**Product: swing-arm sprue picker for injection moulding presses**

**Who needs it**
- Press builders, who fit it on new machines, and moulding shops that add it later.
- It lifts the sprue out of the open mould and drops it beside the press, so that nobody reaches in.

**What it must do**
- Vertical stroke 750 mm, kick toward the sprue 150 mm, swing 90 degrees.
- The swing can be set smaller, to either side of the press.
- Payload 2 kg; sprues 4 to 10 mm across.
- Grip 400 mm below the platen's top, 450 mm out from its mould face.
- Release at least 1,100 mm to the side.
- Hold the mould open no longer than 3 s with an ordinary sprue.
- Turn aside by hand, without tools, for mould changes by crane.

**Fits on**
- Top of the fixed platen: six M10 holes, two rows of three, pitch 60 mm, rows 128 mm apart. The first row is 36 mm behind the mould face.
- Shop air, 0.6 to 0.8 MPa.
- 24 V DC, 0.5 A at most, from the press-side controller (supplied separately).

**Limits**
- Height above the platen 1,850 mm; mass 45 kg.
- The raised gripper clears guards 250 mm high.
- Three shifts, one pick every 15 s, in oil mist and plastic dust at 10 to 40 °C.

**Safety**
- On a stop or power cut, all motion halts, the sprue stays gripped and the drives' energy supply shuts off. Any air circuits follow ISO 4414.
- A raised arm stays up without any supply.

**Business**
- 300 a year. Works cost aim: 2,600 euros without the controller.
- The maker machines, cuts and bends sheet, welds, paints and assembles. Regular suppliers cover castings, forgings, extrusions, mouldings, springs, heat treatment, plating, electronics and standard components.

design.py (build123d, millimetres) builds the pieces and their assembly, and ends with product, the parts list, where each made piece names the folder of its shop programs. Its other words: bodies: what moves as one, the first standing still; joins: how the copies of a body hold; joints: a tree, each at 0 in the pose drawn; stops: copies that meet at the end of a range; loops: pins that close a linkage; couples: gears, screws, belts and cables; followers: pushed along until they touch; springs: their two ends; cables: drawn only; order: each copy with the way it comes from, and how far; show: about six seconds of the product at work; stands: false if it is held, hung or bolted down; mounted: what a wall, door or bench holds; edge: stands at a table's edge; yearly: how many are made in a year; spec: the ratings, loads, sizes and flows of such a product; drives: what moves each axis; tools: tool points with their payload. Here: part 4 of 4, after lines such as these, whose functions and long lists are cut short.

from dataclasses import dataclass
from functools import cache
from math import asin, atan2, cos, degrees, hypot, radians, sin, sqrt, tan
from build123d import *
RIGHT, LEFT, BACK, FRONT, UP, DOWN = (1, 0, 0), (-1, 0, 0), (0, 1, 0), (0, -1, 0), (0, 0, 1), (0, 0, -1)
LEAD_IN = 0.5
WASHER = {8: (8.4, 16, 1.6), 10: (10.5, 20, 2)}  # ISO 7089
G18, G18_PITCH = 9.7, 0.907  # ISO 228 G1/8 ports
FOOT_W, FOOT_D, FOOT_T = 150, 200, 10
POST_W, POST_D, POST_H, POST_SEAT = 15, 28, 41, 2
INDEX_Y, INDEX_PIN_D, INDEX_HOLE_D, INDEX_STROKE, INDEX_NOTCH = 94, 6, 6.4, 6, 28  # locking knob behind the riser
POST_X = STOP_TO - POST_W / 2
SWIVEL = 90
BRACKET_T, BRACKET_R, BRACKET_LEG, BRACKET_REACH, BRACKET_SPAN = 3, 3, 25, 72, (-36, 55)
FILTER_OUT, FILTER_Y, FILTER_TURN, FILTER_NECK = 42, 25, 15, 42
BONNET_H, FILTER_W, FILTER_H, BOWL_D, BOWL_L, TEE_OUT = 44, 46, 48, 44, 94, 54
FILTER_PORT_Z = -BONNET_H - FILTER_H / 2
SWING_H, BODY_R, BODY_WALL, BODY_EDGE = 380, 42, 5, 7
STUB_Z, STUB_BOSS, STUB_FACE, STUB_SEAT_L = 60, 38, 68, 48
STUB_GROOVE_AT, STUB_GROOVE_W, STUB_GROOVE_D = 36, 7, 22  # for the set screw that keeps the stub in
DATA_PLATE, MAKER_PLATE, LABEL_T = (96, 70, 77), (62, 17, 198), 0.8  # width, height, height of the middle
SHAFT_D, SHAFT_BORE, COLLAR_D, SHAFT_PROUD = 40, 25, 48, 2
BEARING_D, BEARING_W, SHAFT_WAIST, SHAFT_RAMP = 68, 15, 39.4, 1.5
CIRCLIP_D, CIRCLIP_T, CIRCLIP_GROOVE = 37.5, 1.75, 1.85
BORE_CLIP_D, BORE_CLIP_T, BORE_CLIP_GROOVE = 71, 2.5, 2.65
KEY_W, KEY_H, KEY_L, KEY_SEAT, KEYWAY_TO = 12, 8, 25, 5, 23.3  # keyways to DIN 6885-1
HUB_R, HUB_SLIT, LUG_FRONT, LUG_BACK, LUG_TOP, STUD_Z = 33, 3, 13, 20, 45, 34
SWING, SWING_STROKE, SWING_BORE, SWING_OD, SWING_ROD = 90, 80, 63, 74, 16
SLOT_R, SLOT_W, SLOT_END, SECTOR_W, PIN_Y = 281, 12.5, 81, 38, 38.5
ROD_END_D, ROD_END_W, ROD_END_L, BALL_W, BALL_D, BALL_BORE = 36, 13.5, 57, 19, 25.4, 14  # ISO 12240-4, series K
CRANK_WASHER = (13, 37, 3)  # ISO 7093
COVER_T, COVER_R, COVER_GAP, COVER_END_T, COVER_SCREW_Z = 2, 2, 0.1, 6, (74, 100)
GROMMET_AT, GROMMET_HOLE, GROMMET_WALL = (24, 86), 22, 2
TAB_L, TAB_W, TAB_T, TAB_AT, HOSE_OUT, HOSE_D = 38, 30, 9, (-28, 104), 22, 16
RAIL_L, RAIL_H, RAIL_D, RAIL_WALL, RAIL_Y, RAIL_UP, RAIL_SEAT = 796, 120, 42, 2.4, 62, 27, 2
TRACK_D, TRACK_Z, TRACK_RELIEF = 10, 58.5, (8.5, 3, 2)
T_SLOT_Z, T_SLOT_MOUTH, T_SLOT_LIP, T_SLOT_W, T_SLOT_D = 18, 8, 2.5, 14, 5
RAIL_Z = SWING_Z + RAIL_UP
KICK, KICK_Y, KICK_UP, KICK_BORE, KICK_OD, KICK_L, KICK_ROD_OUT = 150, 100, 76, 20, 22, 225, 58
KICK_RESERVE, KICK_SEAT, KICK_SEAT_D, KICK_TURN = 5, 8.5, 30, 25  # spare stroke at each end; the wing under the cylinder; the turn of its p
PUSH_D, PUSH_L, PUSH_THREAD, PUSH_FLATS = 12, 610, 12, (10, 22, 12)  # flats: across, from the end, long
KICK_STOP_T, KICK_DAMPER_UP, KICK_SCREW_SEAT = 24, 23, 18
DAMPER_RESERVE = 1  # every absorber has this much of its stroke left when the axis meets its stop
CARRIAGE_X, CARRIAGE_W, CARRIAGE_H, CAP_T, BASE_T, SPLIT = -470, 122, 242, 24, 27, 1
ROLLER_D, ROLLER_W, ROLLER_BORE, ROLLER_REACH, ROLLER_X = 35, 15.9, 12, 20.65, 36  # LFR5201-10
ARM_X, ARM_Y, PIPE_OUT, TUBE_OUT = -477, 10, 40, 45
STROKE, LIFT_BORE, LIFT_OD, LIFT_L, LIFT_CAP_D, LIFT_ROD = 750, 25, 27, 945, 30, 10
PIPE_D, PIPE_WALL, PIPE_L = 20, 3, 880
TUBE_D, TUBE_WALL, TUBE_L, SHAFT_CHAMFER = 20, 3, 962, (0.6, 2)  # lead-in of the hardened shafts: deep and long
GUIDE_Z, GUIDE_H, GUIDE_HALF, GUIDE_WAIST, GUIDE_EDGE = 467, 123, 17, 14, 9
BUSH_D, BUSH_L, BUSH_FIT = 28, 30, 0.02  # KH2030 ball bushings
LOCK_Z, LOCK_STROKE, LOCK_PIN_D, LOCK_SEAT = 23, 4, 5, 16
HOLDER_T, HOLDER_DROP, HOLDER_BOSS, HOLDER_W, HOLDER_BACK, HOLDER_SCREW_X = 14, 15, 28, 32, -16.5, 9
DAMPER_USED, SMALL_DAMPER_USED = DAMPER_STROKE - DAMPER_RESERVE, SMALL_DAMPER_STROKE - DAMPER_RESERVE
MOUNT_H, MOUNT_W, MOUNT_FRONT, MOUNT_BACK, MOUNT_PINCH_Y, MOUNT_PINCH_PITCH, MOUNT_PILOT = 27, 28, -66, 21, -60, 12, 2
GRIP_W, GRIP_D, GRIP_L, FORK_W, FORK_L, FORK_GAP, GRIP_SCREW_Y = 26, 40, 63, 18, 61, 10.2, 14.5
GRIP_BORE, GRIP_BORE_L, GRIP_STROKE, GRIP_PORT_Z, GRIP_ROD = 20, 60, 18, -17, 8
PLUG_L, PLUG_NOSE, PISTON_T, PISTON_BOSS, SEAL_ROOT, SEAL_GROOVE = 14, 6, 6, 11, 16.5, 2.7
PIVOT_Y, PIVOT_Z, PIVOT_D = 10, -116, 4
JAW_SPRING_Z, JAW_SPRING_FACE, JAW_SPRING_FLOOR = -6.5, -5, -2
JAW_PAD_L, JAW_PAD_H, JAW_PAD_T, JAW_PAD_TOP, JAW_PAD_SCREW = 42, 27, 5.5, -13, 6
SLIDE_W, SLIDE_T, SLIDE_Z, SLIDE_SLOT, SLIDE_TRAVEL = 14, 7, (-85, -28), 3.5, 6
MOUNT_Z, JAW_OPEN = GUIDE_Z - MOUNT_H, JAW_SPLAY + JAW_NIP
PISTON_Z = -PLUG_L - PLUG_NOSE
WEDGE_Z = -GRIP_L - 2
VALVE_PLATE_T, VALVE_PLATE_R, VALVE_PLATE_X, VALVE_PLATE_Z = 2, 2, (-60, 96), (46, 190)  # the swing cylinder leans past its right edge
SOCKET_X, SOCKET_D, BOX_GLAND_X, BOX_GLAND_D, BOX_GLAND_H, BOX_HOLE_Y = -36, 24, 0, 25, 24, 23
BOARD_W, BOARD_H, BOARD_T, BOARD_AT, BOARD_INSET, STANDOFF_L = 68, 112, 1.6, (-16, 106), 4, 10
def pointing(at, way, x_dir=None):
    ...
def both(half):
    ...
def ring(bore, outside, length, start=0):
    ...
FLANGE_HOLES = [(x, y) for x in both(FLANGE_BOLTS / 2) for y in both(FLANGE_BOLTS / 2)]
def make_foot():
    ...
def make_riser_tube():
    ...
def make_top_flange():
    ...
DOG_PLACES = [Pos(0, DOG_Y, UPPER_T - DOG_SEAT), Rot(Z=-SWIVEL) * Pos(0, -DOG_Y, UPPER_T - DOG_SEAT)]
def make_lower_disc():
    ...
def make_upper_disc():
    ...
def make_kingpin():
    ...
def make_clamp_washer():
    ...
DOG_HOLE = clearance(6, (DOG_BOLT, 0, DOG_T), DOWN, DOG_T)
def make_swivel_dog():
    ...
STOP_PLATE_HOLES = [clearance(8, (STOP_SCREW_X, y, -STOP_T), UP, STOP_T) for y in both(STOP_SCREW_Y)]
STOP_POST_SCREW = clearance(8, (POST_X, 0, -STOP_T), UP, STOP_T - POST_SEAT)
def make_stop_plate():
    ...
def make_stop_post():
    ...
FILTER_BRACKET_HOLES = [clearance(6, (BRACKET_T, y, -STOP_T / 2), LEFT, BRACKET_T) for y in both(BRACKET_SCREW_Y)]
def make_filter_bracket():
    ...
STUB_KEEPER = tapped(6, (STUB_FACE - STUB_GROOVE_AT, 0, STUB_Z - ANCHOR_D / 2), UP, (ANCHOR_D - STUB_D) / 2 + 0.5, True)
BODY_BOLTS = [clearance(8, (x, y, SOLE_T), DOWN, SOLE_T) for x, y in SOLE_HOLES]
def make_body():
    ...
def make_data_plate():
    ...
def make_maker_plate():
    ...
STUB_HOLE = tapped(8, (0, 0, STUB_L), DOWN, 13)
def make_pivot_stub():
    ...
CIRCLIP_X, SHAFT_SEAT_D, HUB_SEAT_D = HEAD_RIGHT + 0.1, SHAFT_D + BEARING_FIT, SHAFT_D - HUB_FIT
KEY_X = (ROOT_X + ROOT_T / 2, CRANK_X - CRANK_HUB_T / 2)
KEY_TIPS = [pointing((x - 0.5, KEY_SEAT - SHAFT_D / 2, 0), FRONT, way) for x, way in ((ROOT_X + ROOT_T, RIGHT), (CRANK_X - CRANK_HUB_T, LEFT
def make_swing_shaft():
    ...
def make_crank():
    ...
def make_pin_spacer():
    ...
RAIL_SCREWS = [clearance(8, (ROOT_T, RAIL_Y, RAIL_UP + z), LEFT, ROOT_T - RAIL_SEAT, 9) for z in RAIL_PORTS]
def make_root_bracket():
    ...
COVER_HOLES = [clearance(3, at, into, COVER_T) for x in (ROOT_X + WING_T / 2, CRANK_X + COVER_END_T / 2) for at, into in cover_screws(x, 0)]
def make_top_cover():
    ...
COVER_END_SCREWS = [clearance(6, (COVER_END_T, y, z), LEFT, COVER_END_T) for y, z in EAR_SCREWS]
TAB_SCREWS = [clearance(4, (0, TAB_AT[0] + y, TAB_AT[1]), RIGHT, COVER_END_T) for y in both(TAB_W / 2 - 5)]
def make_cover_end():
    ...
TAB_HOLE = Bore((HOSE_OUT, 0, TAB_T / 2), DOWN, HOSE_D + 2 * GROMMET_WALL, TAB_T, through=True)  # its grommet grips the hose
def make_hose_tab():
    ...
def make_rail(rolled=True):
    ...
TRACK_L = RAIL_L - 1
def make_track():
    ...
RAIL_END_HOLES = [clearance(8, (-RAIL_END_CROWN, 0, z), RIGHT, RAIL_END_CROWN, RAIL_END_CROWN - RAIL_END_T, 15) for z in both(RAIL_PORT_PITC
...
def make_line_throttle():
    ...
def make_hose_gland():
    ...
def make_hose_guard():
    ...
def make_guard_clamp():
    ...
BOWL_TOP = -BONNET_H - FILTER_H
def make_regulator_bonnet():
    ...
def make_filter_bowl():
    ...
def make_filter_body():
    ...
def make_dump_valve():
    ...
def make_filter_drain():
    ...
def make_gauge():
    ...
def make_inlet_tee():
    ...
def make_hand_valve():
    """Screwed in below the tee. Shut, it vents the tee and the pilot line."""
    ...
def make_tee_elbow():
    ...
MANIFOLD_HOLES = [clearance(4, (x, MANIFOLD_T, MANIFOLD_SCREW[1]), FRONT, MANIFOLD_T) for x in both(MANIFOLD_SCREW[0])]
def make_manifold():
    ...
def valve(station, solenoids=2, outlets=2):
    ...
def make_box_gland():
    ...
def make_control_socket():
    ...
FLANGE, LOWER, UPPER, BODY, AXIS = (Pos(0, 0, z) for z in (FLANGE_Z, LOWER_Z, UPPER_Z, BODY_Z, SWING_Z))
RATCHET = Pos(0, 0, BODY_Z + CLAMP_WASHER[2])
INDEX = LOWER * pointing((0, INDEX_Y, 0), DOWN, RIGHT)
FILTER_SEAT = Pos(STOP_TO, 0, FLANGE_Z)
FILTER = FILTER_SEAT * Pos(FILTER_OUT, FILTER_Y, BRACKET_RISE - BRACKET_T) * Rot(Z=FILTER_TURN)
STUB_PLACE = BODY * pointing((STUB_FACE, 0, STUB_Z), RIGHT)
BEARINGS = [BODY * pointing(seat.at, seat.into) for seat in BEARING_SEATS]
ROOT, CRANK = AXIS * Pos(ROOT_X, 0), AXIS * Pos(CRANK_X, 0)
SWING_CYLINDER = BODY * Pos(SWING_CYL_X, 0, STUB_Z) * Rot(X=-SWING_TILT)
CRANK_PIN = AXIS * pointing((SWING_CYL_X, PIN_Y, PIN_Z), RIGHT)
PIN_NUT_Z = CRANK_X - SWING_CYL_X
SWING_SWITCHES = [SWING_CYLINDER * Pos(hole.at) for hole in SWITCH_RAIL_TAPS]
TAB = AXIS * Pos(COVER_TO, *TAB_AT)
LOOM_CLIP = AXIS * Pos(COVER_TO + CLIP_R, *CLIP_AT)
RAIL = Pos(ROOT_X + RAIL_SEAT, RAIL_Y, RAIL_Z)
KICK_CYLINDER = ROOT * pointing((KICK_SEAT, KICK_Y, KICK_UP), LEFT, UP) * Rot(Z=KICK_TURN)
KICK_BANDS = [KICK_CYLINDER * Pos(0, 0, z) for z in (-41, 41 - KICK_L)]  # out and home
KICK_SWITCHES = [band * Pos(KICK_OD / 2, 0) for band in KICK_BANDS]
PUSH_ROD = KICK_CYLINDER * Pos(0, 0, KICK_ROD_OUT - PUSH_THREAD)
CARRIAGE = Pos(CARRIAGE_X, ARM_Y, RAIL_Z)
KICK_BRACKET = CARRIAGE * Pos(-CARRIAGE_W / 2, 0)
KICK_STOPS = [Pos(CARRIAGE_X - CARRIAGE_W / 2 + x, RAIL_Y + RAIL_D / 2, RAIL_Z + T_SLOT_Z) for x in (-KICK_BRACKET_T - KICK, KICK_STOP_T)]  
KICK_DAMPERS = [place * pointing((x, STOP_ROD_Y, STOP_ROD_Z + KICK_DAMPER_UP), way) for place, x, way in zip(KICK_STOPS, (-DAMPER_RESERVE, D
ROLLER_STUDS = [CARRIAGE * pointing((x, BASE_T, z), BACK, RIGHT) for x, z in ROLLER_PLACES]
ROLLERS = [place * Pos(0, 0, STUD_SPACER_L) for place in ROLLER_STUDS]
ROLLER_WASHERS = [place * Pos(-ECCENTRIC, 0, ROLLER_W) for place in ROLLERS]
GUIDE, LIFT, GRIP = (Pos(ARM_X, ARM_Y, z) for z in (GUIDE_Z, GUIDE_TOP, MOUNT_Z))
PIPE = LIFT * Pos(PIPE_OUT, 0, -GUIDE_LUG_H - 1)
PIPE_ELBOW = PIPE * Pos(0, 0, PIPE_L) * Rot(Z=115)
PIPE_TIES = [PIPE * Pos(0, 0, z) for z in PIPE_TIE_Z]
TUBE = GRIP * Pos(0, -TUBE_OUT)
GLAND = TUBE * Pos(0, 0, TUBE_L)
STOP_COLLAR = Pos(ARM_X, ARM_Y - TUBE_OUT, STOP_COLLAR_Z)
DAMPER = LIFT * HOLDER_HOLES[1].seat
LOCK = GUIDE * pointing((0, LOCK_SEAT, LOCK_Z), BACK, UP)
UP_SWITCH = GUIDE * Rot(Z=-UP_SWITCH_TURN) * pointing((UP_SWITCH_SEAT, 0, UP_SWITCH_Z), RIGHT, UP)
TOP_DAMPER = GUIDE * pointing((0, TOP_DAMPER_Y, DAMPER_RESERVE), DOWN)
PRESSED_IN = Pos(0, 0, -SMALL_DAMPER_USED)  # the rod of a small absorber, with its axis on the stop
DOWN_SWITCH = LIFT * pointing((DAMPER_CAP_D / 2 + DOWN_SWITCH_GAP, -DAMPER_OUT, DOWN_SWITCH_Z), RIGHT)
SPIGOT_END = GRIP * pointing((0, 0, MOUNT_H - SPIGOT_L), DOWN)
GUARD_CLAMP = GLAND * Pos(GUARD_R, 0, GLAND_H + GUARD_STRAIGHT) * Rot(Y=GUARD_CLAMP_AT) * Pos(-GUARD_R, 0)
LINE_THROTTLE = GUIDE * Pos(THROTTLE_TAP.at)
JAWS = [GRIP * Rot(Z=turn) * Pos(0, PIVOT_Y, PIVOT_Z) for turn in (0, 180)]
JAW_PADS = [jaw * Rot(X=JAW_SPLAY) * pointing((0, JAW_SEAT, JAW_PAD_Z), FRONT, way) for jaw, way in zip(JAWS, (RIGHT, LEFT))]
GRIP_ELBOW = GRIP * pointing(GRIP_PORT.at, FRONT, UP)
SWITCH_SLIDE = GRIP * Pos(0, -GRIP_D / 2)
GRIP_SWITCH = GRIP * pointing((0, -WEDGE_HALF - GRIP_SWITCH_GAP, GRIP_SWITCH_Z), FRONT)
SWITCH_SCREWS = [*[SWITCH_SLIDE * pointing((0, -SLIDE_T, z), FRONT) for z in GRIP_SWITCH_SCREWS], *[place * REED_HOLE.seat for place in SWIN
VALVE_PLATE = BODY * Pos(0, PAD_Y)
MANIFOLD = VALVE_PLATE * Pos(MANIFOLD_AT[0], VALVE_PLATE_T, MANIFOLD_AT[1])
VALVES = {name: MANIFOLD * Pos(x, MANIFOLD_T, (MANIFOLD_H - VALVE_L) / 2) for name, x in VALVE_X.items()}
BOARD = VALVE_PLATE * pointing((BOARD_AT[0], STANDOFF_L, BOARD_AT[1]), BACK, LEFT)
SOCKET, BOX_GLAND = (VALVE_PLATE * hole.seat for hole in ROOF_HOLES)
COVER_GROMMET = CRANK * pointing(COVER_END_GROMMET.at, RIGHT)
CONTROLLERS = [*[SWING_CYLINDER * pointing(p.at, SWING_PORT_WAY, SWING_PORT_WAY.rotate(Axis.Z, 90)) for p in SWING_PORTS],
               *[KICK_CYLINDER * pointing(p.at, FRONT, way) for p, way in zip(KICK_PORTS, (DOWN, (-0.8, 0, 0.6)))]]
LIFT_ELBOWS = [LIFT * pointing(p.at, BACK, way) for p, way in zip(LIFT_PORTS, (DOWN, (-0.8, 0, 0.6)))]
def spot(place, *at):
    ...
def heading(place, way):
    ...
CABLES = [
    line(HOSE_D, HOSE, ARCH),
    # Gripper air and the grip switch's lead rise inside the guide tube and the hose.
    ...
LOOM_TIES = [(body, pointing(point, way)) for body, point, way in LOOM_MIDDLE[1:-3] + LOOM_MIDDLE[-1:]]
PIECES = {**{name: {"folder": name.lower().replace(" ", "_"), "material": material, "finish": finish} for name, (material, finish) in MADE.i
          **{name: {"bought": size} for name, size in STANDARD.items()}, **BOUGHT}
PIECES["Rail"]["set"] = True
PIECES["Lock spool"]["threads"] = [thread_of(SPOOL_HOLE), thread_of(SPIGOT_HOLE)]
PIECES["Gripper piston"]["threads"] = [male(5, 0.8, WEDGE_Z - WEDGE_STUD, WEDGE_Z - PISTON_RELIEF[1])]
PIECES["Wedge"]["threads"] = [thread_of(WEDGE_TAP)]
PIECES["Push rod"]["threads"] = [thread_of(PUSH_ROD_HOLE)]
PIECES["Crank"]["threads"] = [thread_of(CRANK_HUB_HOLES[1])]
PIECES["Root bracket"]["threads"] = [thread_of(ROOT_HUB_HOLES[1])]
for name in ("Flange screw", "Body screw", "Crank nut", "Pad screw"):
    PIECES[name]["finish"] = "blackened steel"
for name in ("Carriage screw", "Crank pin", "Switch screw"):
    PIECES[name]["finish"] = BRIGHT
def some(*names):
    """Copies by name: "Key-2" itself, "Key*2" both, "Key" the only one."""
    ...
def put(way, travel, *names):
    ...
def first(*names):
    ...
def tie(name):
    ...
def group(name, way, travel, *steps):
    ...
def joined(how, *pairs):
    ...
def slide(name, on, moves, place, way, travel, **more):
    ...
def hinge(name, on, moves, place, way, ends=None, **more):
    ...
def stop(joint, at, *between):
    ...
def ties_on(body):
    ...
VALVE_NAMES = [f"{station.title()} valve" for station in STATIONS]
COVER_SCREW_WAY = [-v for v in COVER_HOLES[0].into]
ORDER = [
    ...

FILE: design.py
    *group("kick cylinder", RIGHT, 70, first("Kick cylinder", "Kick cylinder rod"), put(heading(KICK_CYLINDER, RIGHT), 10, "Reed switch-3", "Reed switch-4"), tie("Kick switch band*2"),
           put(heading(CONTROLLERS[2], UP), 20, "Kick speed controller*2")),
    put(LEFT, 60, "Kick cylinder nut"), put(LEFT, 30, "Push rod nut"),
    *group("rail", LEFT, 30, first("Track-1"), put(UP, 20, "Rail"), put(UP, 20, "Track-2")), put(RIGHT, 50, "Rail screw*3"),
    put(LEFT, 410, "T-nut-2"),
    *group("home stop", BACK, 20, first("Kick stop-2"), put(RIGHT, 45, "Kick damper-2", "Kick damper rod-2"), put(RIGHT, 40, "Kick damper nut-2")), put(BACK, 35, "Kick stop screw-2"),
    *group("carriage", LEFT, 520, first("Carriage base"), put(BACK, 20, "Roller stud*4"), put(BACK, 25, "Roller*4", "Roller inner ring*4"), put(BACK, 10, "Roller washer*4"),
           put(BACK, 55, "Roller screw*4"), put(LEFT, 20, "Kick bracket"), put(LEFT, 45, "Bracket screw*2"), put(BACK, 35, "Clamp lever")),
    put(LEFT, 220, "T-nut"),
    *group("kick stop", BACK, 20, first("Kick stop"), put(LEFT, 45, "Kick damper", "Kick damper rod"), put(LEFT, 40, "Kick damper nut")),
    put(BACK, 35, "Kick stop screw"), put(LEFT, PUSH_L + 160, "Push rod"), put(LEFT, 10, "Rail end"), put(LEFT, 25, "Rail end screw*2"),
    *group("arm guide", FRONT, 60, first("Guide block"), put(DOWN, 40, "Ball bushing-1"), put(UP, 40, "Ball bushing-2"),
           *group("arm cylinder", UP, 100, first("Arm cylinder", "Arm cylinder rod"), put(DOWN, 100, "Arm cylinder nut")),
           put(UP, 40, "Air pipe"), put(BACK, 35, "Pipe screw"), put(UP, 20, "Pipe elbow"), put(DOWN, 20, "Pipe reducer"),
           put(BACK, 20, "Arm port elbow", "Arm port controller"), put(heading(UP_SWITCH, UP), 25, "Up switch"), put(DOWN, 60, "Top damper", "Top damper rod"),
           put(RIGHT, 20, "Line throttle"), put(RIGHT, 35, "Throttle screw"), put(UP, 30, "Damper holder"), put(UP, 35, "Holder screw*2"),
           put(UP, 190, "Arm damper", "Arm damper rod"), put(DOWN, 150, "Arm damper nut"), put(RIGHT, 45, "Down switch"), put(RIGHT, 15, "Down switch nut")),
    put(FRONT, 30, "Carriage cap"), put(FRONT, 40, "Carriage screw*6"),
    *group("gripper", DOWN, 100, first("Gripper body"), put(FRONT, 50, "Wedge"), put(UP, 70, "Return spring"),
           *group("piston", UP, 90, first("Gripper piston"), put(UP, 20, "O-ring-1")), *group("plug", UP, 30, first("Gripper plug"), put(UP, 20, "O-ring-2")),
           *group("rear jaw", BACK, 40, first("Jaw-1"), put(heading(JAW_PADS[0], UP), 10, "Jaw pad-1"), put(heading(JAW_PADS[0], DOWN), 15, "Pad screw-1", "Pad screw-2")),
           put(RIGHT, 25, "Jaw pin-2"), put(FRONT, 40, "Jaw spring"),
           *group("front jaw", FRONT, 40, first("Jaw-2"), put(heading(JAW_PADS[1], UP), 10, "Jaw pad-2"), put(heading(JAW_PADS[1], DOWN), 15, "Pad screw-3", "Pad screw-4")),
           put(RIGHT, 25, "Jaw pin-1"),
           *group("mount", UP, 20, first("Gripper mount"), put(UP, 25, "Lock spool"), put(DOWN, 20, "Spool washer"), put(DOWN, 35, "Spool screw")),
           put(UP, 40, "Gripper screw*2"), put(FRONT, 15, "Switch slide"),
           put(FRONT, 20, "Switch screw*2"), put(FRONT, 25, "Grip switch"), put(FRONT, 15, "Grip switch nut"), tie("Cable tie")),
    put(BACK, 20, "Lock cylinder", "Lock pin"),
    put(UP, TUBE_L + 150, "Guide tube"), put(RIGHT, 30, "Mount screw*2"), put(UP, 60, "Stop collar"), put(FRONT, 35, "Collar screw"), put(UP, 20, "Hose gland", "Hose guard"),
    {"put": some("Guard clamp"), "along": "Hose guard-1"}, put(DOWN, 12, "Tube bush"), put(FRONT, 15, "Grip elbow"),
    *group("cover end", RIGHT, 20, first("Cover end"), put(RIGHT, 10, "Hose tab"), put(LEFT, 20, "Tab screw*2"), put(RIGHT, 15, "Cover grommet"), put(UP, 20, "Hose grommet")),
    put(RIGHT, 25, "Cover end screw*2"), put(RIGHT, 340, "Top cover"), put(COVER_SCREW_WAY, 15, "Cover screw-1", "Cover screw-3"), put(BACK, 15, "Cover screw-2", "Cover screw-4"),
    *group("valve plate", BACK, 30, first("Valve plate"), put(FRONT, 15, "Standoff*4", "Clinch nut*2"), put(RIGHT, 10, "Clinch nut-3", "Clinch nut-4"),
           put(UP, 20, "Control socket"), put(DOWN, 15, "Socket nut"), put(UP, 15, "Box gland"), put(DOWN, 15, "Box gland nut")),
    put(BACK, 25, "Plate screw*4"), put(BACK, 40, "Junction board"), put(BACK, 15, "Board screw*4"),
    put(BACK, 30, "Manifold", *VALVE_NAMES), put(BACK, 35, "Manifold screw*2"), put(BACK, 50, "Box cover"), put(LEFT, 15, "Box screw*2"),
    put(DOWN, 50, "Regulator bonnet", "Filter body", "Filter bowl", "Filter drain", "Gauge", "Inlet tee", "Tee elbow", "Hand valve", "Dump valve"), put(UP, 35, "Regulator nut"),
    put(RIGHT, 20, "Loom clip"), put(RIGHT, 20, "Clip screw"), tie("Pipe tie*3"), tie(f"Loom tie*{len(LOOM_TIES)}"),
]

product = {
    "name": "Swing-arm sprue picker robot",
    "yearly": 300,
    "pieces": PIECES,
    "bodies": {
        "base": some("Foot"),
        "head": some("Upper disc", "Ratchet handle", "Swivel dog*2", "Dog bolt*2", "Body", "Body screw*4", "Data plate", "Maker plate", "Pivot stub", "Stub washer", "Stub screw",
                     "Stub set screw", "Bearing outer ring*2", "Bore circlip*2", "Valve plate", "Plate screw*4", "Standoff*4", "Clinch nut*4", "Junction board", "Board screw*4", "Control socket", "Socket nut",
                     "Box gland", "Box gland nut", "Box cover", "Box screw*2", "Manifold", *VALVE_NAMES, "Manifold screw*2", *ties_on("head")),
        "rail": some("Swing shaft", "Bearing inner ring*2", "Circlip", "Key*2", "Key screw*2", "Root bracket", "Crank", "Pinch stud*2", "Pinch washer*2", "Pinch nut*2",
                     "Crank pin", "Rod end ball", "Pin spacer", "Crank washer", "Crank nut", "Top cover", "Cover screw*4", "Cover end", "Cover end screw*2", "Cover grommet",
                     "Hose tab", "Hose grommet", "Tab screw*2", "Rail", "Track*2", "Rail screw*3", "Rail end", "Rail end screw*2", "Kick cylinder", "Kick cylinder nut",
                     "Reed switch-3", "Reed switch-4", "Kick switch band*2", "Kick speed controller*2", "Kick stop*2", "T-nut*2", "Kick stop screw*2", "Kick damper*2",
                     "Kick damper nut*2", "Loom clip", "Clip screw", *ties_on("rail")),
        "swing barrel": some("Swing cylinder", "Reed switch*2", "Switch screw-3", "Switch screw-4", "Speed controller*2"),
        "swing rod": some("Swing cylinder rod", "Rod end", "Rod end nut"),
        "carriage": some("Carriage base", "Carriage cap", "Carriage screw*6", "Roller stud*4", "Roller inner ring*4", "Roller washer*4", "Roller screw*4", "Kick bracket",
                         "Bracket screw*2", "Clamp lever", "Push rod", "Push rod nut", "Kick cylinder rod", "Arm cylinder", "Arm port elbow", "Arm port controller", "Arm cylinder nut",
                         "Air pipe", "Pipe elbow", "Pipe reducer", "Pipe screw", "Guide block", "Ball bushing*2", "Lock cylinder", "Up switch", "Line throttle",
                         "Throttle screw", "Damper holder", "Holder screw*2", "Arm damper", "Arm damper nut", "Top damper", "Down switch", "Down switch nut", "Pipe tie*3", *ties_on("carriage")),
        "arm": some("Guide tube", "Tube bush", "Arm cylinder rod", "Lock spool", "Spool washer", "Spool screw", "Stop collar", "Collar screw", "Hose gland", "Hose guard", "Guard clamp",
                    "Gripper mount", "Mount screw*2", "Gripper body", "Gripper screw*2", "Gripper plug", "O-ring-2", "Return spring", "Jaw pin*2", "Jaw spring", "Grip elbow",
                    "Switch slide", "Grip switch", "Grip switch nut", "Switch screw*2", "Cable tie"),
        "grip piston": some("Gripper piston", "O-ring-1", "Wedge"),
        "rear jaw": some("Jaw-1", "Jaw pad-1", "Pad screw-1", "Pad screw-2"),
        "front jaw": some("Jaw-2", "Jaw pad-2", "Pad screw-3", "Pad screw-4"),
        "lock pin": some("Lock pin"), "arm damper rod": some("Arm damper rod"), "kick damper rod": some("Kick damper rod"),
        "home damper rod": some("Kick damper rod-2"), "top damper rod": some("Top damper rod"), "index pin": some("Index knob"),
        **{f"roller {k}": [f"Roller-{k}"] for k in range(1, 5)},
    },
    # Screws, studs, the piston's stud and the rod threads that have no lock nut go in with medium thread lock.
    # The carriage screws get 3 N m only, so that the cylinder's barrel stays round. The pinch studs (8.8) get 20 N m, the crank pin 40 N m.
    # The lock spool is screwed on to the piston rod by its flats and the rod's, with the rod drawn out; it turns freely in the mount.
    "joins": [
        *joined("weld", ("Foot", "Riser tube"), ("Riser tube", "Top flange")),  # MAG fillets
        *joined("press", ("Kingpin", "Lower disc"), ("Pivot stub", "Body"), ("Tube bush", "Guide tube"), *[(f"Bearing outer ring-{k}", "Body") for k in (1, 2)],
                *[(f"Bearing inner ring-{k}", "Swing shaft") for k in (1, 2)], *[(f"Ball bushing-{k}", "Guide block") for k in (1, 2)], *[(f"Jaw pin-{k}", "Gripper body") for k in (1, 2)],
                *[(f"{name}-{k}", "Valve plate") for name in ("Standoff", "Clinch nut") for k in range(1, 5)]),
        *joined("crimp", ("Track-1", "Rail"), ("Track-2", "Rail")),  # the tracks are laid between the rail's open lips, which are then rolled shut
        *joined("glue", ("Data plate", "Body"), ("Maker plate", "Body")),
        *joined("clamp", ("Crank", "Swing shaft"), ("Root bracket", "Swing shaft"), ("Kick bracket", "Push rod"), ("Carriage cap", "Arm cylinder"), ("Carriage cap", "Air pipe"),
                ("Guide block", "Air pipe"), ("Stop collar", "Guide tube"), ("Gripper mount", "Guide tube"), ("Guard clamp", "Hose guard")),
        # The two switch bands are wrapped round and drawn tight by a small screw
        *joined("tie", ("Cable tie", "Gripper body"), *[(f"Kick switch band-{k}", other) for k in (1, 2) for other in ("Kick cylinder", f"Reed switch-{k + 2}")]),
        *joined("tie", *[(name, "Air pipe") for name in some("Pipe tie*3")]),
    ],
    "joints": [
        # At work the head is caught between the index pin and the stop post; the stop plate is set to that in its clearance holes.
        slide("swivel lock", "base", "index pin", INDEX, UP, INDEX_STROKE, holds_by=some("Index plunger", "Index knob")),
        hinge("swivel", "base", "head", UPPER, UP, [0, SWIVEL], holds_by=some("Clamp washer", "Upper disc"), after={"swivel lock": INDEX_STROKE}),
        # The crank pin is set for 90 degrees to the rear. Toward the slot's rear end the swing falls to 50 degrees,
        # and the slot's front half gives the same to the front; only the one setting is listed
        hinge("swing", "head", "rail", AXIS, RIGHT, [0, SWING]),
        hinge("swing cylinder", "head", "swing barrel", SWING_CYLINDER, RIGHT),
        slide("swing rod", "swing barrel", "swing rod", SWING_CYLINDER * Pos(0, 0, SWING_TOP), UP, SWING_STROKE),
        # The clamp lever sets the carriage along the push rod and the two kick stops set the ends of the kick; the stop collar shortens the descent.
        slide("kick", "rail", "carriage", Pos(CARRIAGE_X, RAIL_Y, RAIL_Z), LEFT, KICK),
        slide("arm lock", "carriage", "lock pin", LOCK, UP, LOCK_STROKE),
        slide("vertical", "carriage", "arm", LIFT, DOWN, STROKE, after={"arm lock": LOCK_STROKE}),
        slide("grip", "arm", "grip piston", GRIP * Pos(0, 0, PISTON_Z), DOWN, GRIP_STROKE),
        *[hinge(name, "arm", name, place, LEFT, [0, JAW_OPEN]) for name, place in zip(("rear jaw", "front jaw"), JAWS)],
        slide("arm damper", "carriage", "arm damper rod", DAMPER, DOWN, DAMPER_USED),
        slide("top damper", "carriage", "top damper rod", TOP_DAMPER, UP, SMALL_DAMPER_USED),
        slide("kick damper", "rail", "kick damper rod", KICK_DAMPERS[0], DOWN, SMALL_DAMPER_USED),
        slide("home damper", "rail", "home damper rod", KICK_DAMPERS[1], UP, SMALL_DAMPER_USED),
        *[hinge(f"roller {k}", "carriage", f"roller {k}", place, UP) for k, place in enumerate(ROLLERS, 1)],
    ],
    "loops": [{"between": ["swing rod", "rail"], "at": spot(CRANK_PIN), "axis": RIGHT}],
    "couples": [{"follows": f"roller {k}", "drive": "kick", "between": [f"Roller-{k}", f"Track-{(k + 1) // 2}"], "friction": True} for k in range(1, 5)],
    "followers": [{"joint": "rear jaw", "between": some("Jaw-1", "Wedge"), "toward": -1}, {"joint": "front jaw", "between": some("Jaw-2", "Wedge"), "toward": -1},
                  {"joint": "arm damper", "between": some("Arm damper rod", "Stop collar"), "toward": -1},
                  {"joint": "top damper", "between": some("Top damper rod", "Gripper mount"), "toward": 1},
                  {"joint": "kick damper", "between": some("Kick damper rod", "Kick bracket"), "toward": -1},
                  {"joint": "home damper", "between": some("Kick damper rod-2", "Kick bracket"), "toward": 1}],
    "stops": [stop("swivel", 0, "Swivel dog-1", "Stop post"), stop("swivel", SWIVEL, "Swivel dog-2", "Stop post"), stop("kick", 0, "Kick bracket", "Kick stop-2"),
              stop("kick", KICK, "Kick bracket", "Kick stop"), stop("vertical", 0, "Gripper mount", "Guide block"), stop("vertical", STROKE, "Stop collar", "Damper holder"),
              stop("grip", 0, "Gripper piston", "Gripper plug"), stop("grip", GRIP_STROKE, "Gripper piston", "Gripper body"),
              stop("swivel lock", 0, "Index knob", "Index plunger"), stop("swivel lock", INDEX_STROKE, "Index knob", "Index plunger"),
              stop("arm lock", 0, "Lock pin", "Lock cylinder"), stop("arm lock", LOCK_STROKE, "Lock pin", "Lock cylinder")],
    "springs": [{"copy": "Return spring-1", "from": ["arm", spot(GRIP, 0, 0, -GRIP_BORE_L)], "to": ["grip piston", spot(GRIP, 0, 0, PISTON_Z - PISTON_T)]},
                {"copy": "Jaw spring-1", "from": ["rear jaw", spot(JAWS[0], 0, JAW_SPRING_FLOOR, JAW_SPRING_Z)], "to": ["front jaw", spot(JAWS[1], 0, JAW_SPRING_FLOOR, JAW_SPRING_Z)]}],
    # At 0.5 MPa. Swing: 1559 N on a lever of 44 mm at home, 57 mm half way and 37 mm swung out.
    # Grip: 157 N less the return spring's 15 to 25 N, which gives about 125 N at each pad on sprues up to 12 mm.
    "drives": [{"joint": "swing", "by": some("Swing cylinder", "Swing cylinder rod"), "rated": 57, "peak": 88, "speed": 150},
               {"joint": "kick", "by": some("Kick cylinder", "Kick cylinder rod"), "rated": 132, "peak": 157, "speed": 400},
               {"joint": "vertical", "by": some("Arm cylinder", "Arm cylinder rod"), "rated": 206, "peak": 245, "speed": 1500},
               {"joint": "grip", "by": some("Gripper body", "Gripper piston"), "rated": 132, "peak": 142, "speed": 180},
               {"joint": "arm lock", "by": some("Lock cylinder", "Lock pin"), "rated": 22, "peak": 29, "speed": 80}],
    "tools": [{"on": "Jaw pad-1", "at": spot(JAW_PADS[0], JAW_PAD_L / 3, 0, JAW_PAD_T), "payload_kg": 2}],
    # Supply: 24 V, 0.35 A from the press-side controller, through the Control socket to the Junction board (1 A fuse).
    # Valve rail: 24 V, 10 x 21 mA, behind the board's stop relay, which the controller's stop button opens. The dump valve hangs straight on that rail, by its own lead.
    # Outputs, by the valve multicore: arm lock (one solenoid); grip and release, kick out and home, arm down and up, swing out and in (two each).
    # Inputs, 24 V 10 mA, each by its own lead: grip, arm up, arm down, kick out, kick home, swing home, swing out; air pressure comes by the valve multicore.
    # The up switch sees the lock spool, and the down switch the absorber's cap, wherever the stop collar is set.
    # The grip switch sees the wedge's flank only when a sprue stops the jaws, and slides to suit the sprue.
    # Stop, or loss of current: the four 5/3 valves spring to their closed centres, so that each axis halts where it is and the jaws keep their load;
    # the dump valve shuts off the supply and vents the manifold. The valves' overrides, on pilot air from the tee, then let the air out of an axis to free it.
    # The hand valve, shut last, vents the tee and the pilot line.
    # The arm lock is drawn back only for a descent, by regulated air through its own valve; without air or current its spring catches the raised arm.
    "cables": CABLES,
    "order": ORDER,
    "show": [{"move": {"arm lock": LOCK_STROKE}, "seconds": 0.1}, {"move": {"vertical": STROKE}, "seconds": 0.7}, {"move": {"kick": KICK}, "seconds": 0.4},
             {"move": {"grip": GRIP_STROKE}, "seconds": 0.2}, {"move": {"kick": 0}, "seconds": 0.4}, {"move": {"vertical": 0}, "seconds": 0.7}, {"move": {"arm lock": 0}, "seconds": 0.1},
             {"move": {"swing": SWING}, "seconds": 0.8}, {"move": {"arm lock": LOCK_STROKE}, "seconds": 0.1}, {"move": {"vertical": STROKE}, "seconds": 0.7},
             {"move": {"grip": 0}, "seconds": 0.2}, {"move": {"vertical": 0}, "seconds": 0.7}, {"move": {"arm lock": 0}, "seconds": 0.1}, {"move": {"swing": 0}, "seconds": 0.8},
             {"move": {"swivel lock": INDEX_STROKE}, "seconds": 0.2}, {"move": {"swivel": SWIVEL}, "seconds": 0.8}, {"move": {"swivel": 0}, "seconds": 0.8},
             {"move": {"swivel lock": 0}, "seconds": 0.2}],
    "stands": False, "mounted": some("Foot"), "edge": [-1, 0, FOOT_W / 2 + 25],  # bolted at the edge of the press's fixed platen
    # The swing's load is a quarter over its peak torque, for the blow at the stroke's end.
    "spec": {"grams": 37000, "volts": 24, "watts": 8,
             "loads": [{"joint": "swing", "newton_metres": 109}, {"joint": "vertical", "newtons": 245}, {"joint": "kick", "newtons": 157},
                       {"in": "Gripper body-1", "bar": 8}, {"in": "Air pipe-1", "bar": 8}],
             "flows": [{"of": "air", "bar": 5, "in": spot(PIPE, 0, 0, PIPE_L - 8), "out": spot(PIPE, 0, 0, 11), "bore": 6},
                       {"of": "air", "bar": 5, "in": spot(GRIP_ELBOW, 0, 0, -6), "out": spot(GRIP, 0, 6.5, GRIP_PORT_Z), "bore": 2.5}]},
}

if __name__ == "__main__":
    assembly = Compound(children=[
        Location() * make_foot(),  # Foot-1
        Pos(0, 0, FOOT_T) * make_riser_tube(),  # Riser tube-1
        FLANGE * make_top_flange(),  # Top flange-1
        LOWER * make_lower_disc(),  # Lower disc-1
        LOWER * make_kingpin(),  # Kingpin-1
        *[FLANGE * Pos(x, y, -WASHER[10][2]) * ring(*WASHER[10]) for x, y in FLANGE_HOLES],  # Flange washer
        *[FLANGE * pointing((x, y, -WASHER[10][2]), DOWN) * cap_screw(10, 25) for x, y in FLANGE_HOLES],  # Flange screw
        INDEX * make_index_body(),  # Index plunger-1
        INDEX * make_index_pin(),  # Index knob-1
        UPPER * make_upper_disc(),  # Upper disc-1
        BODY * make_clamp_washer(),  # Clamp washer-1
        RATCHET * make_ratchet_screw(),  # Ratchet screw-1
        RATCHET * make_ratchet_handle(),  # Ratchet handle-1
        *[UPPER * place * make_swivel_dog() for place in DOG_PLACES],  # Swivel dog
        *[UPPER * place * DOG_HOLE.seat * m6_bolt(14) for place in DOG_PLACES],  # Dog bolt
        FLANGE * make_stop_plate(),  # Stop plate-1
        FLANGE * Pos(POST_X, 0, -POST_SEAT) * make_stop_post(),  # Stop post-1
        FLANGE * STOP_POST_SCREW.seat * cap_screw(8, 25),  # Post screw-1
        *[FLANGE * hole.seat * ring(*WASHER[8]) for hole in STOP_PLATE_HOLES],  # Stop washer
        *[FLANGE * hole.seat * Pos(0, 0, WASHER[8][2]) * cap_screw(8, 25) for hole in STOP_PLATE_HOLES],  # Stop plate screw
        FILTER_SEAT * make_filter_bracket(),  # Filter bracket-1
        *[FILTER_SEAT * hole.seat * m6_bolt(12) for hole in FILTER_BRACKET_HOLES],  # Filter bolt
        FILTER * make_regulator_bonnet(),  # Regulator bonnet-1
        FILTER * Pos(0, 0, BRACKET_T) * ring(FILTER_NECK, FILTER_NECK + 10, 5),  # Regulator nut-1
        FILTER * make_filter_body(),  # Filter body-1
        FILTER * make_filter_bowl(),  # Filter bowl-1
        FILTER * Pos(0, 0, BOWL_TOP - BOWL_L) * make_filter_drain(),  # Filter drain-1
        FILTER * pointing((FILTER_W / 2, 0, FILTER_PORT_Z), RIGHT) * make_gauge(),  # Gauge-1
        FILTER * make_inlet_tee(),  # Inlet tee-1
        FILTER * make_hand_valve(),  # Hand valve-1
        FILTER * make_tee_elbow(),  # Tee elbow-1
        FILTER * make_dump_valve(),  # Dump valve-1
        BODY * make_body(),  # Body-1
        *[BODY * hole.seat * cap_screw(8, 20) for hole in BODY_BOLTS],  # Body screw
        BODY * pointing((3, -BODY_R, DATA_PLATE[2]), FRONT, RIGHT) * make_data_plate(),  # Data plate-1
        BODY * pointing((4, -BODY_R, MAKER_PLATE[2]), FRONT, RIGHT) * make_maker_plate(),  # Maker plate-1
        STUB_PLACE * make_pivot_stub(),  # Pivot stub-1
        STUB_PLACE * STUB_HOLE.seat * ring(8.4, 20, 1.5),  # Stub washer-1
        STUB_PLACE * STUB_HOLE.seat * Pos(0, 0, 1.5) * cap_screw(8, 12),  # Stub screw-1
        BODY * pointing((STUB_KEEPER.at[0], 0, STUB_Z - STUB_GROOVE_D / 2 - 10), DOWN) * set_screw(6, 10),  # Stub set screw-1
        *[place * Pos(0, 0, BEARING_W) * circlip(60, BORE_CLIP_D, BORE_CLIP_T, 12) for place in BEARINGS],  # Bore circlip
        *[place * bearing_ring(49.2, BEARING_D, BEARING_W) for place in BEARINGS],  # Bearing outer ring
        *[place * bearing_ring(SHAFT_D, 49.1, BEARING_W) for place in BEARINGS],  # Bearing inner ring
        AXIS * make_swing_shaft(),  # Swing shaft-1
        AXIS * pointing((CIRCLIP_X, 0, 0), RIGHT, BACK) * circlip(CIRCLIP_D, 47, CIRCLIP_T, 4),  # Circlip-1
        *[AXIS * tip * make_key() for tip in KEY_TIPS],  # Key
        ROOT * make_root_bracket(),  # Root bracket-1
        CRANK * make_crank(),  # Crank-1
        *[AXIS * pointing((x, LUG_BACK - 44, STUD_Z), FRONT) * stud(8, 40) for x in KEY_X],  # Pinch stud
        *[AXIS * pointing((x, -LUG_FRONT, STUD_Z), FRONT) * ring(*WASHER[8]) for x in KEY_X],  # Pinch washer
        *[AXIS * pointing((x, -LUG_FRONT - WASHER[8][2], STUD_Z), FRONT) * nut(8, 13, 6.8) for x in KEY_X],  # Pinch nut
        *[AXIS * pointing((x, KEY_SEAT - SHAFT_D / 2 - KEY_H - 8, 0), FRONT) * set_screw(6, 8) for x in KEY_X],  # Key screw
        SWING_CYLINDER * make_swing_barrel(),  # Swing cylinder-1
        SWING_CYLINDER * make_swing_rod(),  # Swing cylinder rod-1
        SWING_CYLINDER * Pos(0, 0, SLOT_R) * make_rod_end(),  # Rod end-1
        SWING_CYLINDER * pointing((0, 0, SLOT_R - ROD_END_L), DOWN) * nut(14, 21, 7),  # Rod end nut-1
        *[place * make_reed_switch() for place in SWING_SWITCHES + KICK_SWITCHES],  # Reed switch
        *[place * push_in_elbow(G18, 6, needle=True) for place in CONTROLLERS[:2]],  # Speed controller
        *[place * push_in_elbow(G18, 4, needle=True) for place in CONTROLLERS[2:]],  # Kick speed controller
        CRANK_PIN * make_rod_end_ball(),  # Rod end ball-1
        CRANK_PIN * pointing((0, 0, -BALL_W / 2), DOWN) * cap_screw(12, 70),  # Crank pin-1
        CRANK_PIN * Pos(0, 0, BALL_W / 2) * make_pin_spacer(),  # Pin spacer-1
        CRANK_PIN * Pos(0, 0, PIN_NUT_Z) * ring(*CRANK_WASHER),  # Crank washer-1
        CRANK_PIN * Pos(0, 0, PIN_NUT_Z + CRANK_WASHER[2]) * make_crank_nut(),  # Crank nut-1
        AXIS * make_top_cover(),  # Top cover-1
        *[AXIS * hole.seat * button_screw(3, 8) for hole in COVER_HOLES],  # Cover screw
        CRANK * make_cover_end(),  # Cover end-1
        *[CRANK * hole.seat * cap_screw(6, 16) for hole in COVER_END_SCREWS],  # Cover end screw
        COVER_GROMMET * make_grommet(COVER_END_T, GROMMET_HOLE),  # Cover grommet-1
        TAB * make_hose_tab(),  # Hose tab-1
        TAB * Pos(HOSE_OUT, 0, -TAB_T / 2) * make_grommet(TAB_T, TAB_HOLE.d),  # Hose grommet-1
        *[CRANK * hole.seat * cap_screw(4, 12) for hole in TAB_SCREWS],  # Tab screw
        RAIL * make_rail(),  # Rail-1
        *[RAIL * pointing(((TRACK_L - RAIL_L) / 2, 0, z), LEFT) * make_track() for z in both(TRACK_Z)],  # Track
        *[ROOT * hole.seat * cap_screw(8, 35) for hole in RAIL_SCREWS],  # Rail screw
        RAIL * Pos(-RAIL_L, 0) * make_rail_end(),  # Rail end-1
        *[RAIL * Pos(-RAIL_L, 0) * hole.seat * button_screw(8, 16) for hole in RAIL_END_HOLES],  # Rail end screw

        KICK_CYLINDER * Pos(0, 0, KICK_SEAT) * Rot(Z=-KICK_TURN) * nut(20, 26, 7),  # Kick cylinder nut-1
        KICK_CYLINDER * make_kick_barrel(),  # Kick cylinder-1
        KICK_CYLINDER * make_kick_rod(),  # Kick cylinder rod-1
        *[place * switch_band(KICK_OD) for place in KICK_BANDS],  # Kick switch band
        PUSH_ROD * make_push_rod(),  # Push rod-1
        PUSH_ROD * pointing((0, 0, 0), DOWN) * nut(8, 13, 4),  # Push rod nut-1
        *[place * make_kick_stop() for place in KICK_STOPS],  # Kick stop
        *[place * pointing((-KICK_STOP_T / 2, -T_SLOT_LIP, 0), BACK, RIGHT) * make_t_nut() for place in KICK_STOPS],  # T-nut
        *[place * KICK_STOP_SCREW.seat * cap_screw(6, 25) for place in KICK_STOPS],  # Kick stop screw
        *[place * make_small_damper() for place in KICK_DAMPERS],  # Kick damper
        *[place * make_small_damper_rod() for place in (KICK_DAMPERS[0], KICK_DAMPERS[1] * PRESSED_IN)],  # Kick damper rod
        *[place * pointing((0, 0, DAMPER_RESERVE - KICK_STOP_T), DOWN) * nut(12, 18, 6) for place in KICK_DAMPERS],  # Kick damper nut
        CARRIAGE * make_carriage_base(),  # Carriage base-1
        CARRIAGE * make_carriage_cap(),  # Carriage cap-1
        *[CARRIAGE * hole.seat * cap_screw(6, 30) for hole in CAP_SCREWS],  # Carriage screw
        *[place * make_roller_stud() for place in ROLLER_STUDS],  # Roller stud
        *[place * make_roller() for place in ROLLERS],  # Roller
        *[place * bearing_ring(ROLLER_BORE, 19.1, ROLLER_W) for place in ROLLERS],  # Roller inner ring
        *[place * ring(6.4, 18, 1.6) for place in ROLLER_WASHERS],  # Roller washer
        *[place * Pos(0, 0, 1.6) * cap_screw(6, 45) for place in ROLLER_WASHERS],  # Roller screw
        KICK_BRACKET * make_kick_bracket(),  # Kick bracket-1
        *[KICK_BRACKET * hole.seat * cap_screw(6, 35) for hole in KICK_BRACKET_HOLES],  # Bracket screw
        KICK_BRACKET * pointing(KICK_BRACKET_PINCH[0].at, BACK, RIGHT) * make_clamp_lever(),  # Clamp lever-1
        LIFT * make_lift_barrel(),  # Arm cylinder-1
        LIFT * make_lift_rod(),  # Arm cylinder rod-1
        LIFT_ELBOWS[0] * push_in_elbow(G18, 6),  # Arm port elbow-1
        LIFT_ELBOWS[1] * push_in_elbow(G18, 8),  # Arm port controller-1
        LIFT * nut(22, 27, 6),  # Arm cylinder nut-1
        PIPE * make_air_pipe(),  # Air pipe-1
        PIPE_ELBOW * push_in_elbow(16, 8),  # Pipe elbow-1
        PIPE * pointing((0, 0, 0), DOWN) * make_pipe_reducer(),  # Pipe reducer-1
        GUIDE * make_guide_block(),  # Guide block-1
        GUIDE * GUIDE_PINCH[0].seat * cap_screw(5, 25),  # Pipe screw-1
        *[GUIDE * Pos(0, -TUBE_OUT, z) * ring(TUBE_D + 0.02, BUSH_D, BUSH_L) for z in (LEAD_IN, GUIDE_H - BUSH_L)],  # Ball bushing
        LOCK * make_lock_cylinder(),  # Lock cylinder-1
        LOCK * make_lock_pin(),  # Lock pin-1
        UP_SWITCH * make_up_switch(),  # Up switch-1
        TOP_DAMPER * make_small_damper(),  # Top damper-1
        TOP_DAMPER * PRESSED_IN * make_small_damper_rod(),  # Top damper rod-1
        LINE_THROTTLE * make_line_throttle(),  # Line throttle-1
        LINE_THROTTLE * THROTTLE_HOLE.seat * cap_screw(4, 25),  # Throttle screw-1
        LIFT * make_damper_holder(),  # Damper holder-1
        *[LIFT * hole.seat * cap_screw(5, 25) for hole in HOLDER_SCREWS],  # Holder screw
        DAMPER * make_arm_damper(),  # Arm damper-1
        DAMPER * make_arm_damper_rod(),  # Arm damper rod-1
        DAMPER * pointing((0, 0, -HOLDER_T - HOLDER_DROP), DOWN) * nut(20, 24, 6),  # Arm damper nut-1
        DOWN_SWITCH * make_down_switch(),  # Down switch-1
        LIFT * DOWN_SWITCH_TAP.seat * nut(8, 13, 4),  # Down switch nut-1
        TUBE * make_guide_tube(),  # Guide tube-1
        TUBE * make_tube_bush(),  # Tube bush-1
        STOP_COLLAR * make_stop_collar(),  # Stop collar-1
        STOP_COLLAR * STOP_COLLAR_PINCH[0].seat * cap_screw(6, 25),  # Collar screw-1
        GLAND * make_hose_gland(),  # Hose gland-1
        GLAND * make_hose_guard(),  # Hose guard-1
        GUARD_CLAMP * make_guard_clamp(),  # Guard clamp-1
        *[place * make_loom_tie() for body, place in LOOM_TIES],  # Loom tie
        *[place * make_pipe_tie() for place in PIPE_TIES],  # Pipe tie
        LOOM_CLIP * make_loom_clip(),  # Loom clip-1
        LOOM_CLIP * CLIP_HOLE.seat * cap_screw(5, 12),  # Clip screw-1
        GRIP * Pos(0, 0, MOUNT_H) * make_lock_spool(),  # Lock spool-1
        SPIGOT_END * ring(*WASHER[8]),  # Spool washer-1
        SPIGOT_END * Pos(0, 0, WASHER[8][2]) * cap_screw(8, 16),  # Spool screw-1
        GRIP * make_gripper_mount(),  # Gripper mount-1
        *[GRIP * hole.seat * cap_screw(4, 22) for hole in MOUNT_PINCH[::2]],  # Mount screw
        GRIP * make_gripper_body(),  # Gripper body-1
        *[GRIP * hole.seat * cap_screw(4, 30) for hole in MOUNT_SCREWS],  # Gripper screw
        GRIP * make_gripper_plug(),  # Gripper plug-1
        GRIP * make_gripper_piston(),  # Gripper piston-1
        *[GRIP * Pos(0, 0, z) * make_o_ring() for z in (PISTON_Z - PISTON_T / 2, (MOUNT_PILOT - PLUG_L) / 2)],  # O-ring
        GRIP * Pos(0, 0, -GRIP_BORE_L) * make_return_spring(),  # Return spring-1
        GRIP * Pos(0, 0, WEDGE_Z) * make_wedge(),  # Wedge-1
        *[place * make_jaw() for place in JAWS],  # Jaw
        *[GRIP * pointing(hole.at, hole.into) * pin(PIVOT_D, FORK_W) for hole in PIVOT_HOLES],  # Jaw pin
        *[place * make_jaw_pad() for place in JAW_PADS],  # Jaw pad
        *[place * hole.seat * cap_screw(3, 10) for place in JAWS for hole in JAW_PAD_SCREWS],  # Pad screw
        JAWS[0] * pointing((0, JAW_SPRING_FLOOR, JAW_SPRING_Z), FRONT) * make_jaw_spring(),  # Jaw spring-1
        GRIP_ELBOW * make_grip_elbow(),  # Grip elbow-1
        SWITCH_SLIDE * make_switch_slide(),  # Switch slide-1
        GRIP_SWITCH * make_grip_switch(),  # Grip switch-1
        SWITCH_SLIDE * SLIDE_TAP.seat * nut(5, 8, 2.5),  # Grip switch nut-1
        *[place * button_screw(3, 12) for place in SWITCH_SCREWS],  # Switch screw
        GRIP * Pos(0, 0, SLIDE_Z[1] - 6) * make_cable_tie(),  # Cable tie-1
        VALVE_PLATE * make_valve_plate(),  # Valve plate-1
        *[VALVE_PLATE * hole.seat * cap_screw(5, 12) for hole in PLATE_SCREWS],  # Plate screw
        *[VALVE_PLATE * pointing(hole.at, BACK) * ring(3, 4.2, STANDOFF_L) for hole in STANDOFF_HOLES],  # Standoff
        *[VALVE_PLATE * hole.seat * make_clinch_nut() for hole in MANIFOLD_NUTS + BOX_NUTS],  # Clinch nut
        BOARD * make_junction_board(),  # Junction board-1
        *[BOARD * Pos(x, y, BOARD_T) * button_screw(3, 8) for x, y in BOARD_HOLES],  # Board screw
        SOCKET * make_control_socket(),  # Control socket-1
        SOCKET * pointing((0, 0, -VALVE_PLATE_T), DOWN, RIGHT) * nut(SOCKET_D, 27, 3),  # Socket nut-1
        BOX_GLAND * make_box_gland(),  # Box gland-1
        BOX_GLAND * pointing((0, 0, -VALVE_PLATE_T), DOWN, RIGHT) * nut(BOX_GLAND_D, 30, 5),  # Box gland nut-1
        VALVE_PLATE * make_box_cover(),  # Box cover-1
        *[VALVE_PLATE * hole.seat * button_screw(4, 8) for hole in BOX_SCREWS],  # Box screw
        MANIFOLD * make_manifold(),  # Manifold-1
        VALVES["lock"] * valve("lock", 1, 1),  # Lock valve-1
        VALVES["grip"] * valve("grip", 2, 1),  # Grip valve-1
        VALVES["kick"] * valve("kick"),  # Kick valve-1
        VALVES["arm"] * valve("arm"),  # Arm valve-1
        VALVES["swing"] * valve("swing"),  # Swing valve-1
        *[MANIFOLD * hole.seat * cap_screw(4, 25) for hole in MANIFOLD_HOLES],  # Manifold screw
    ])
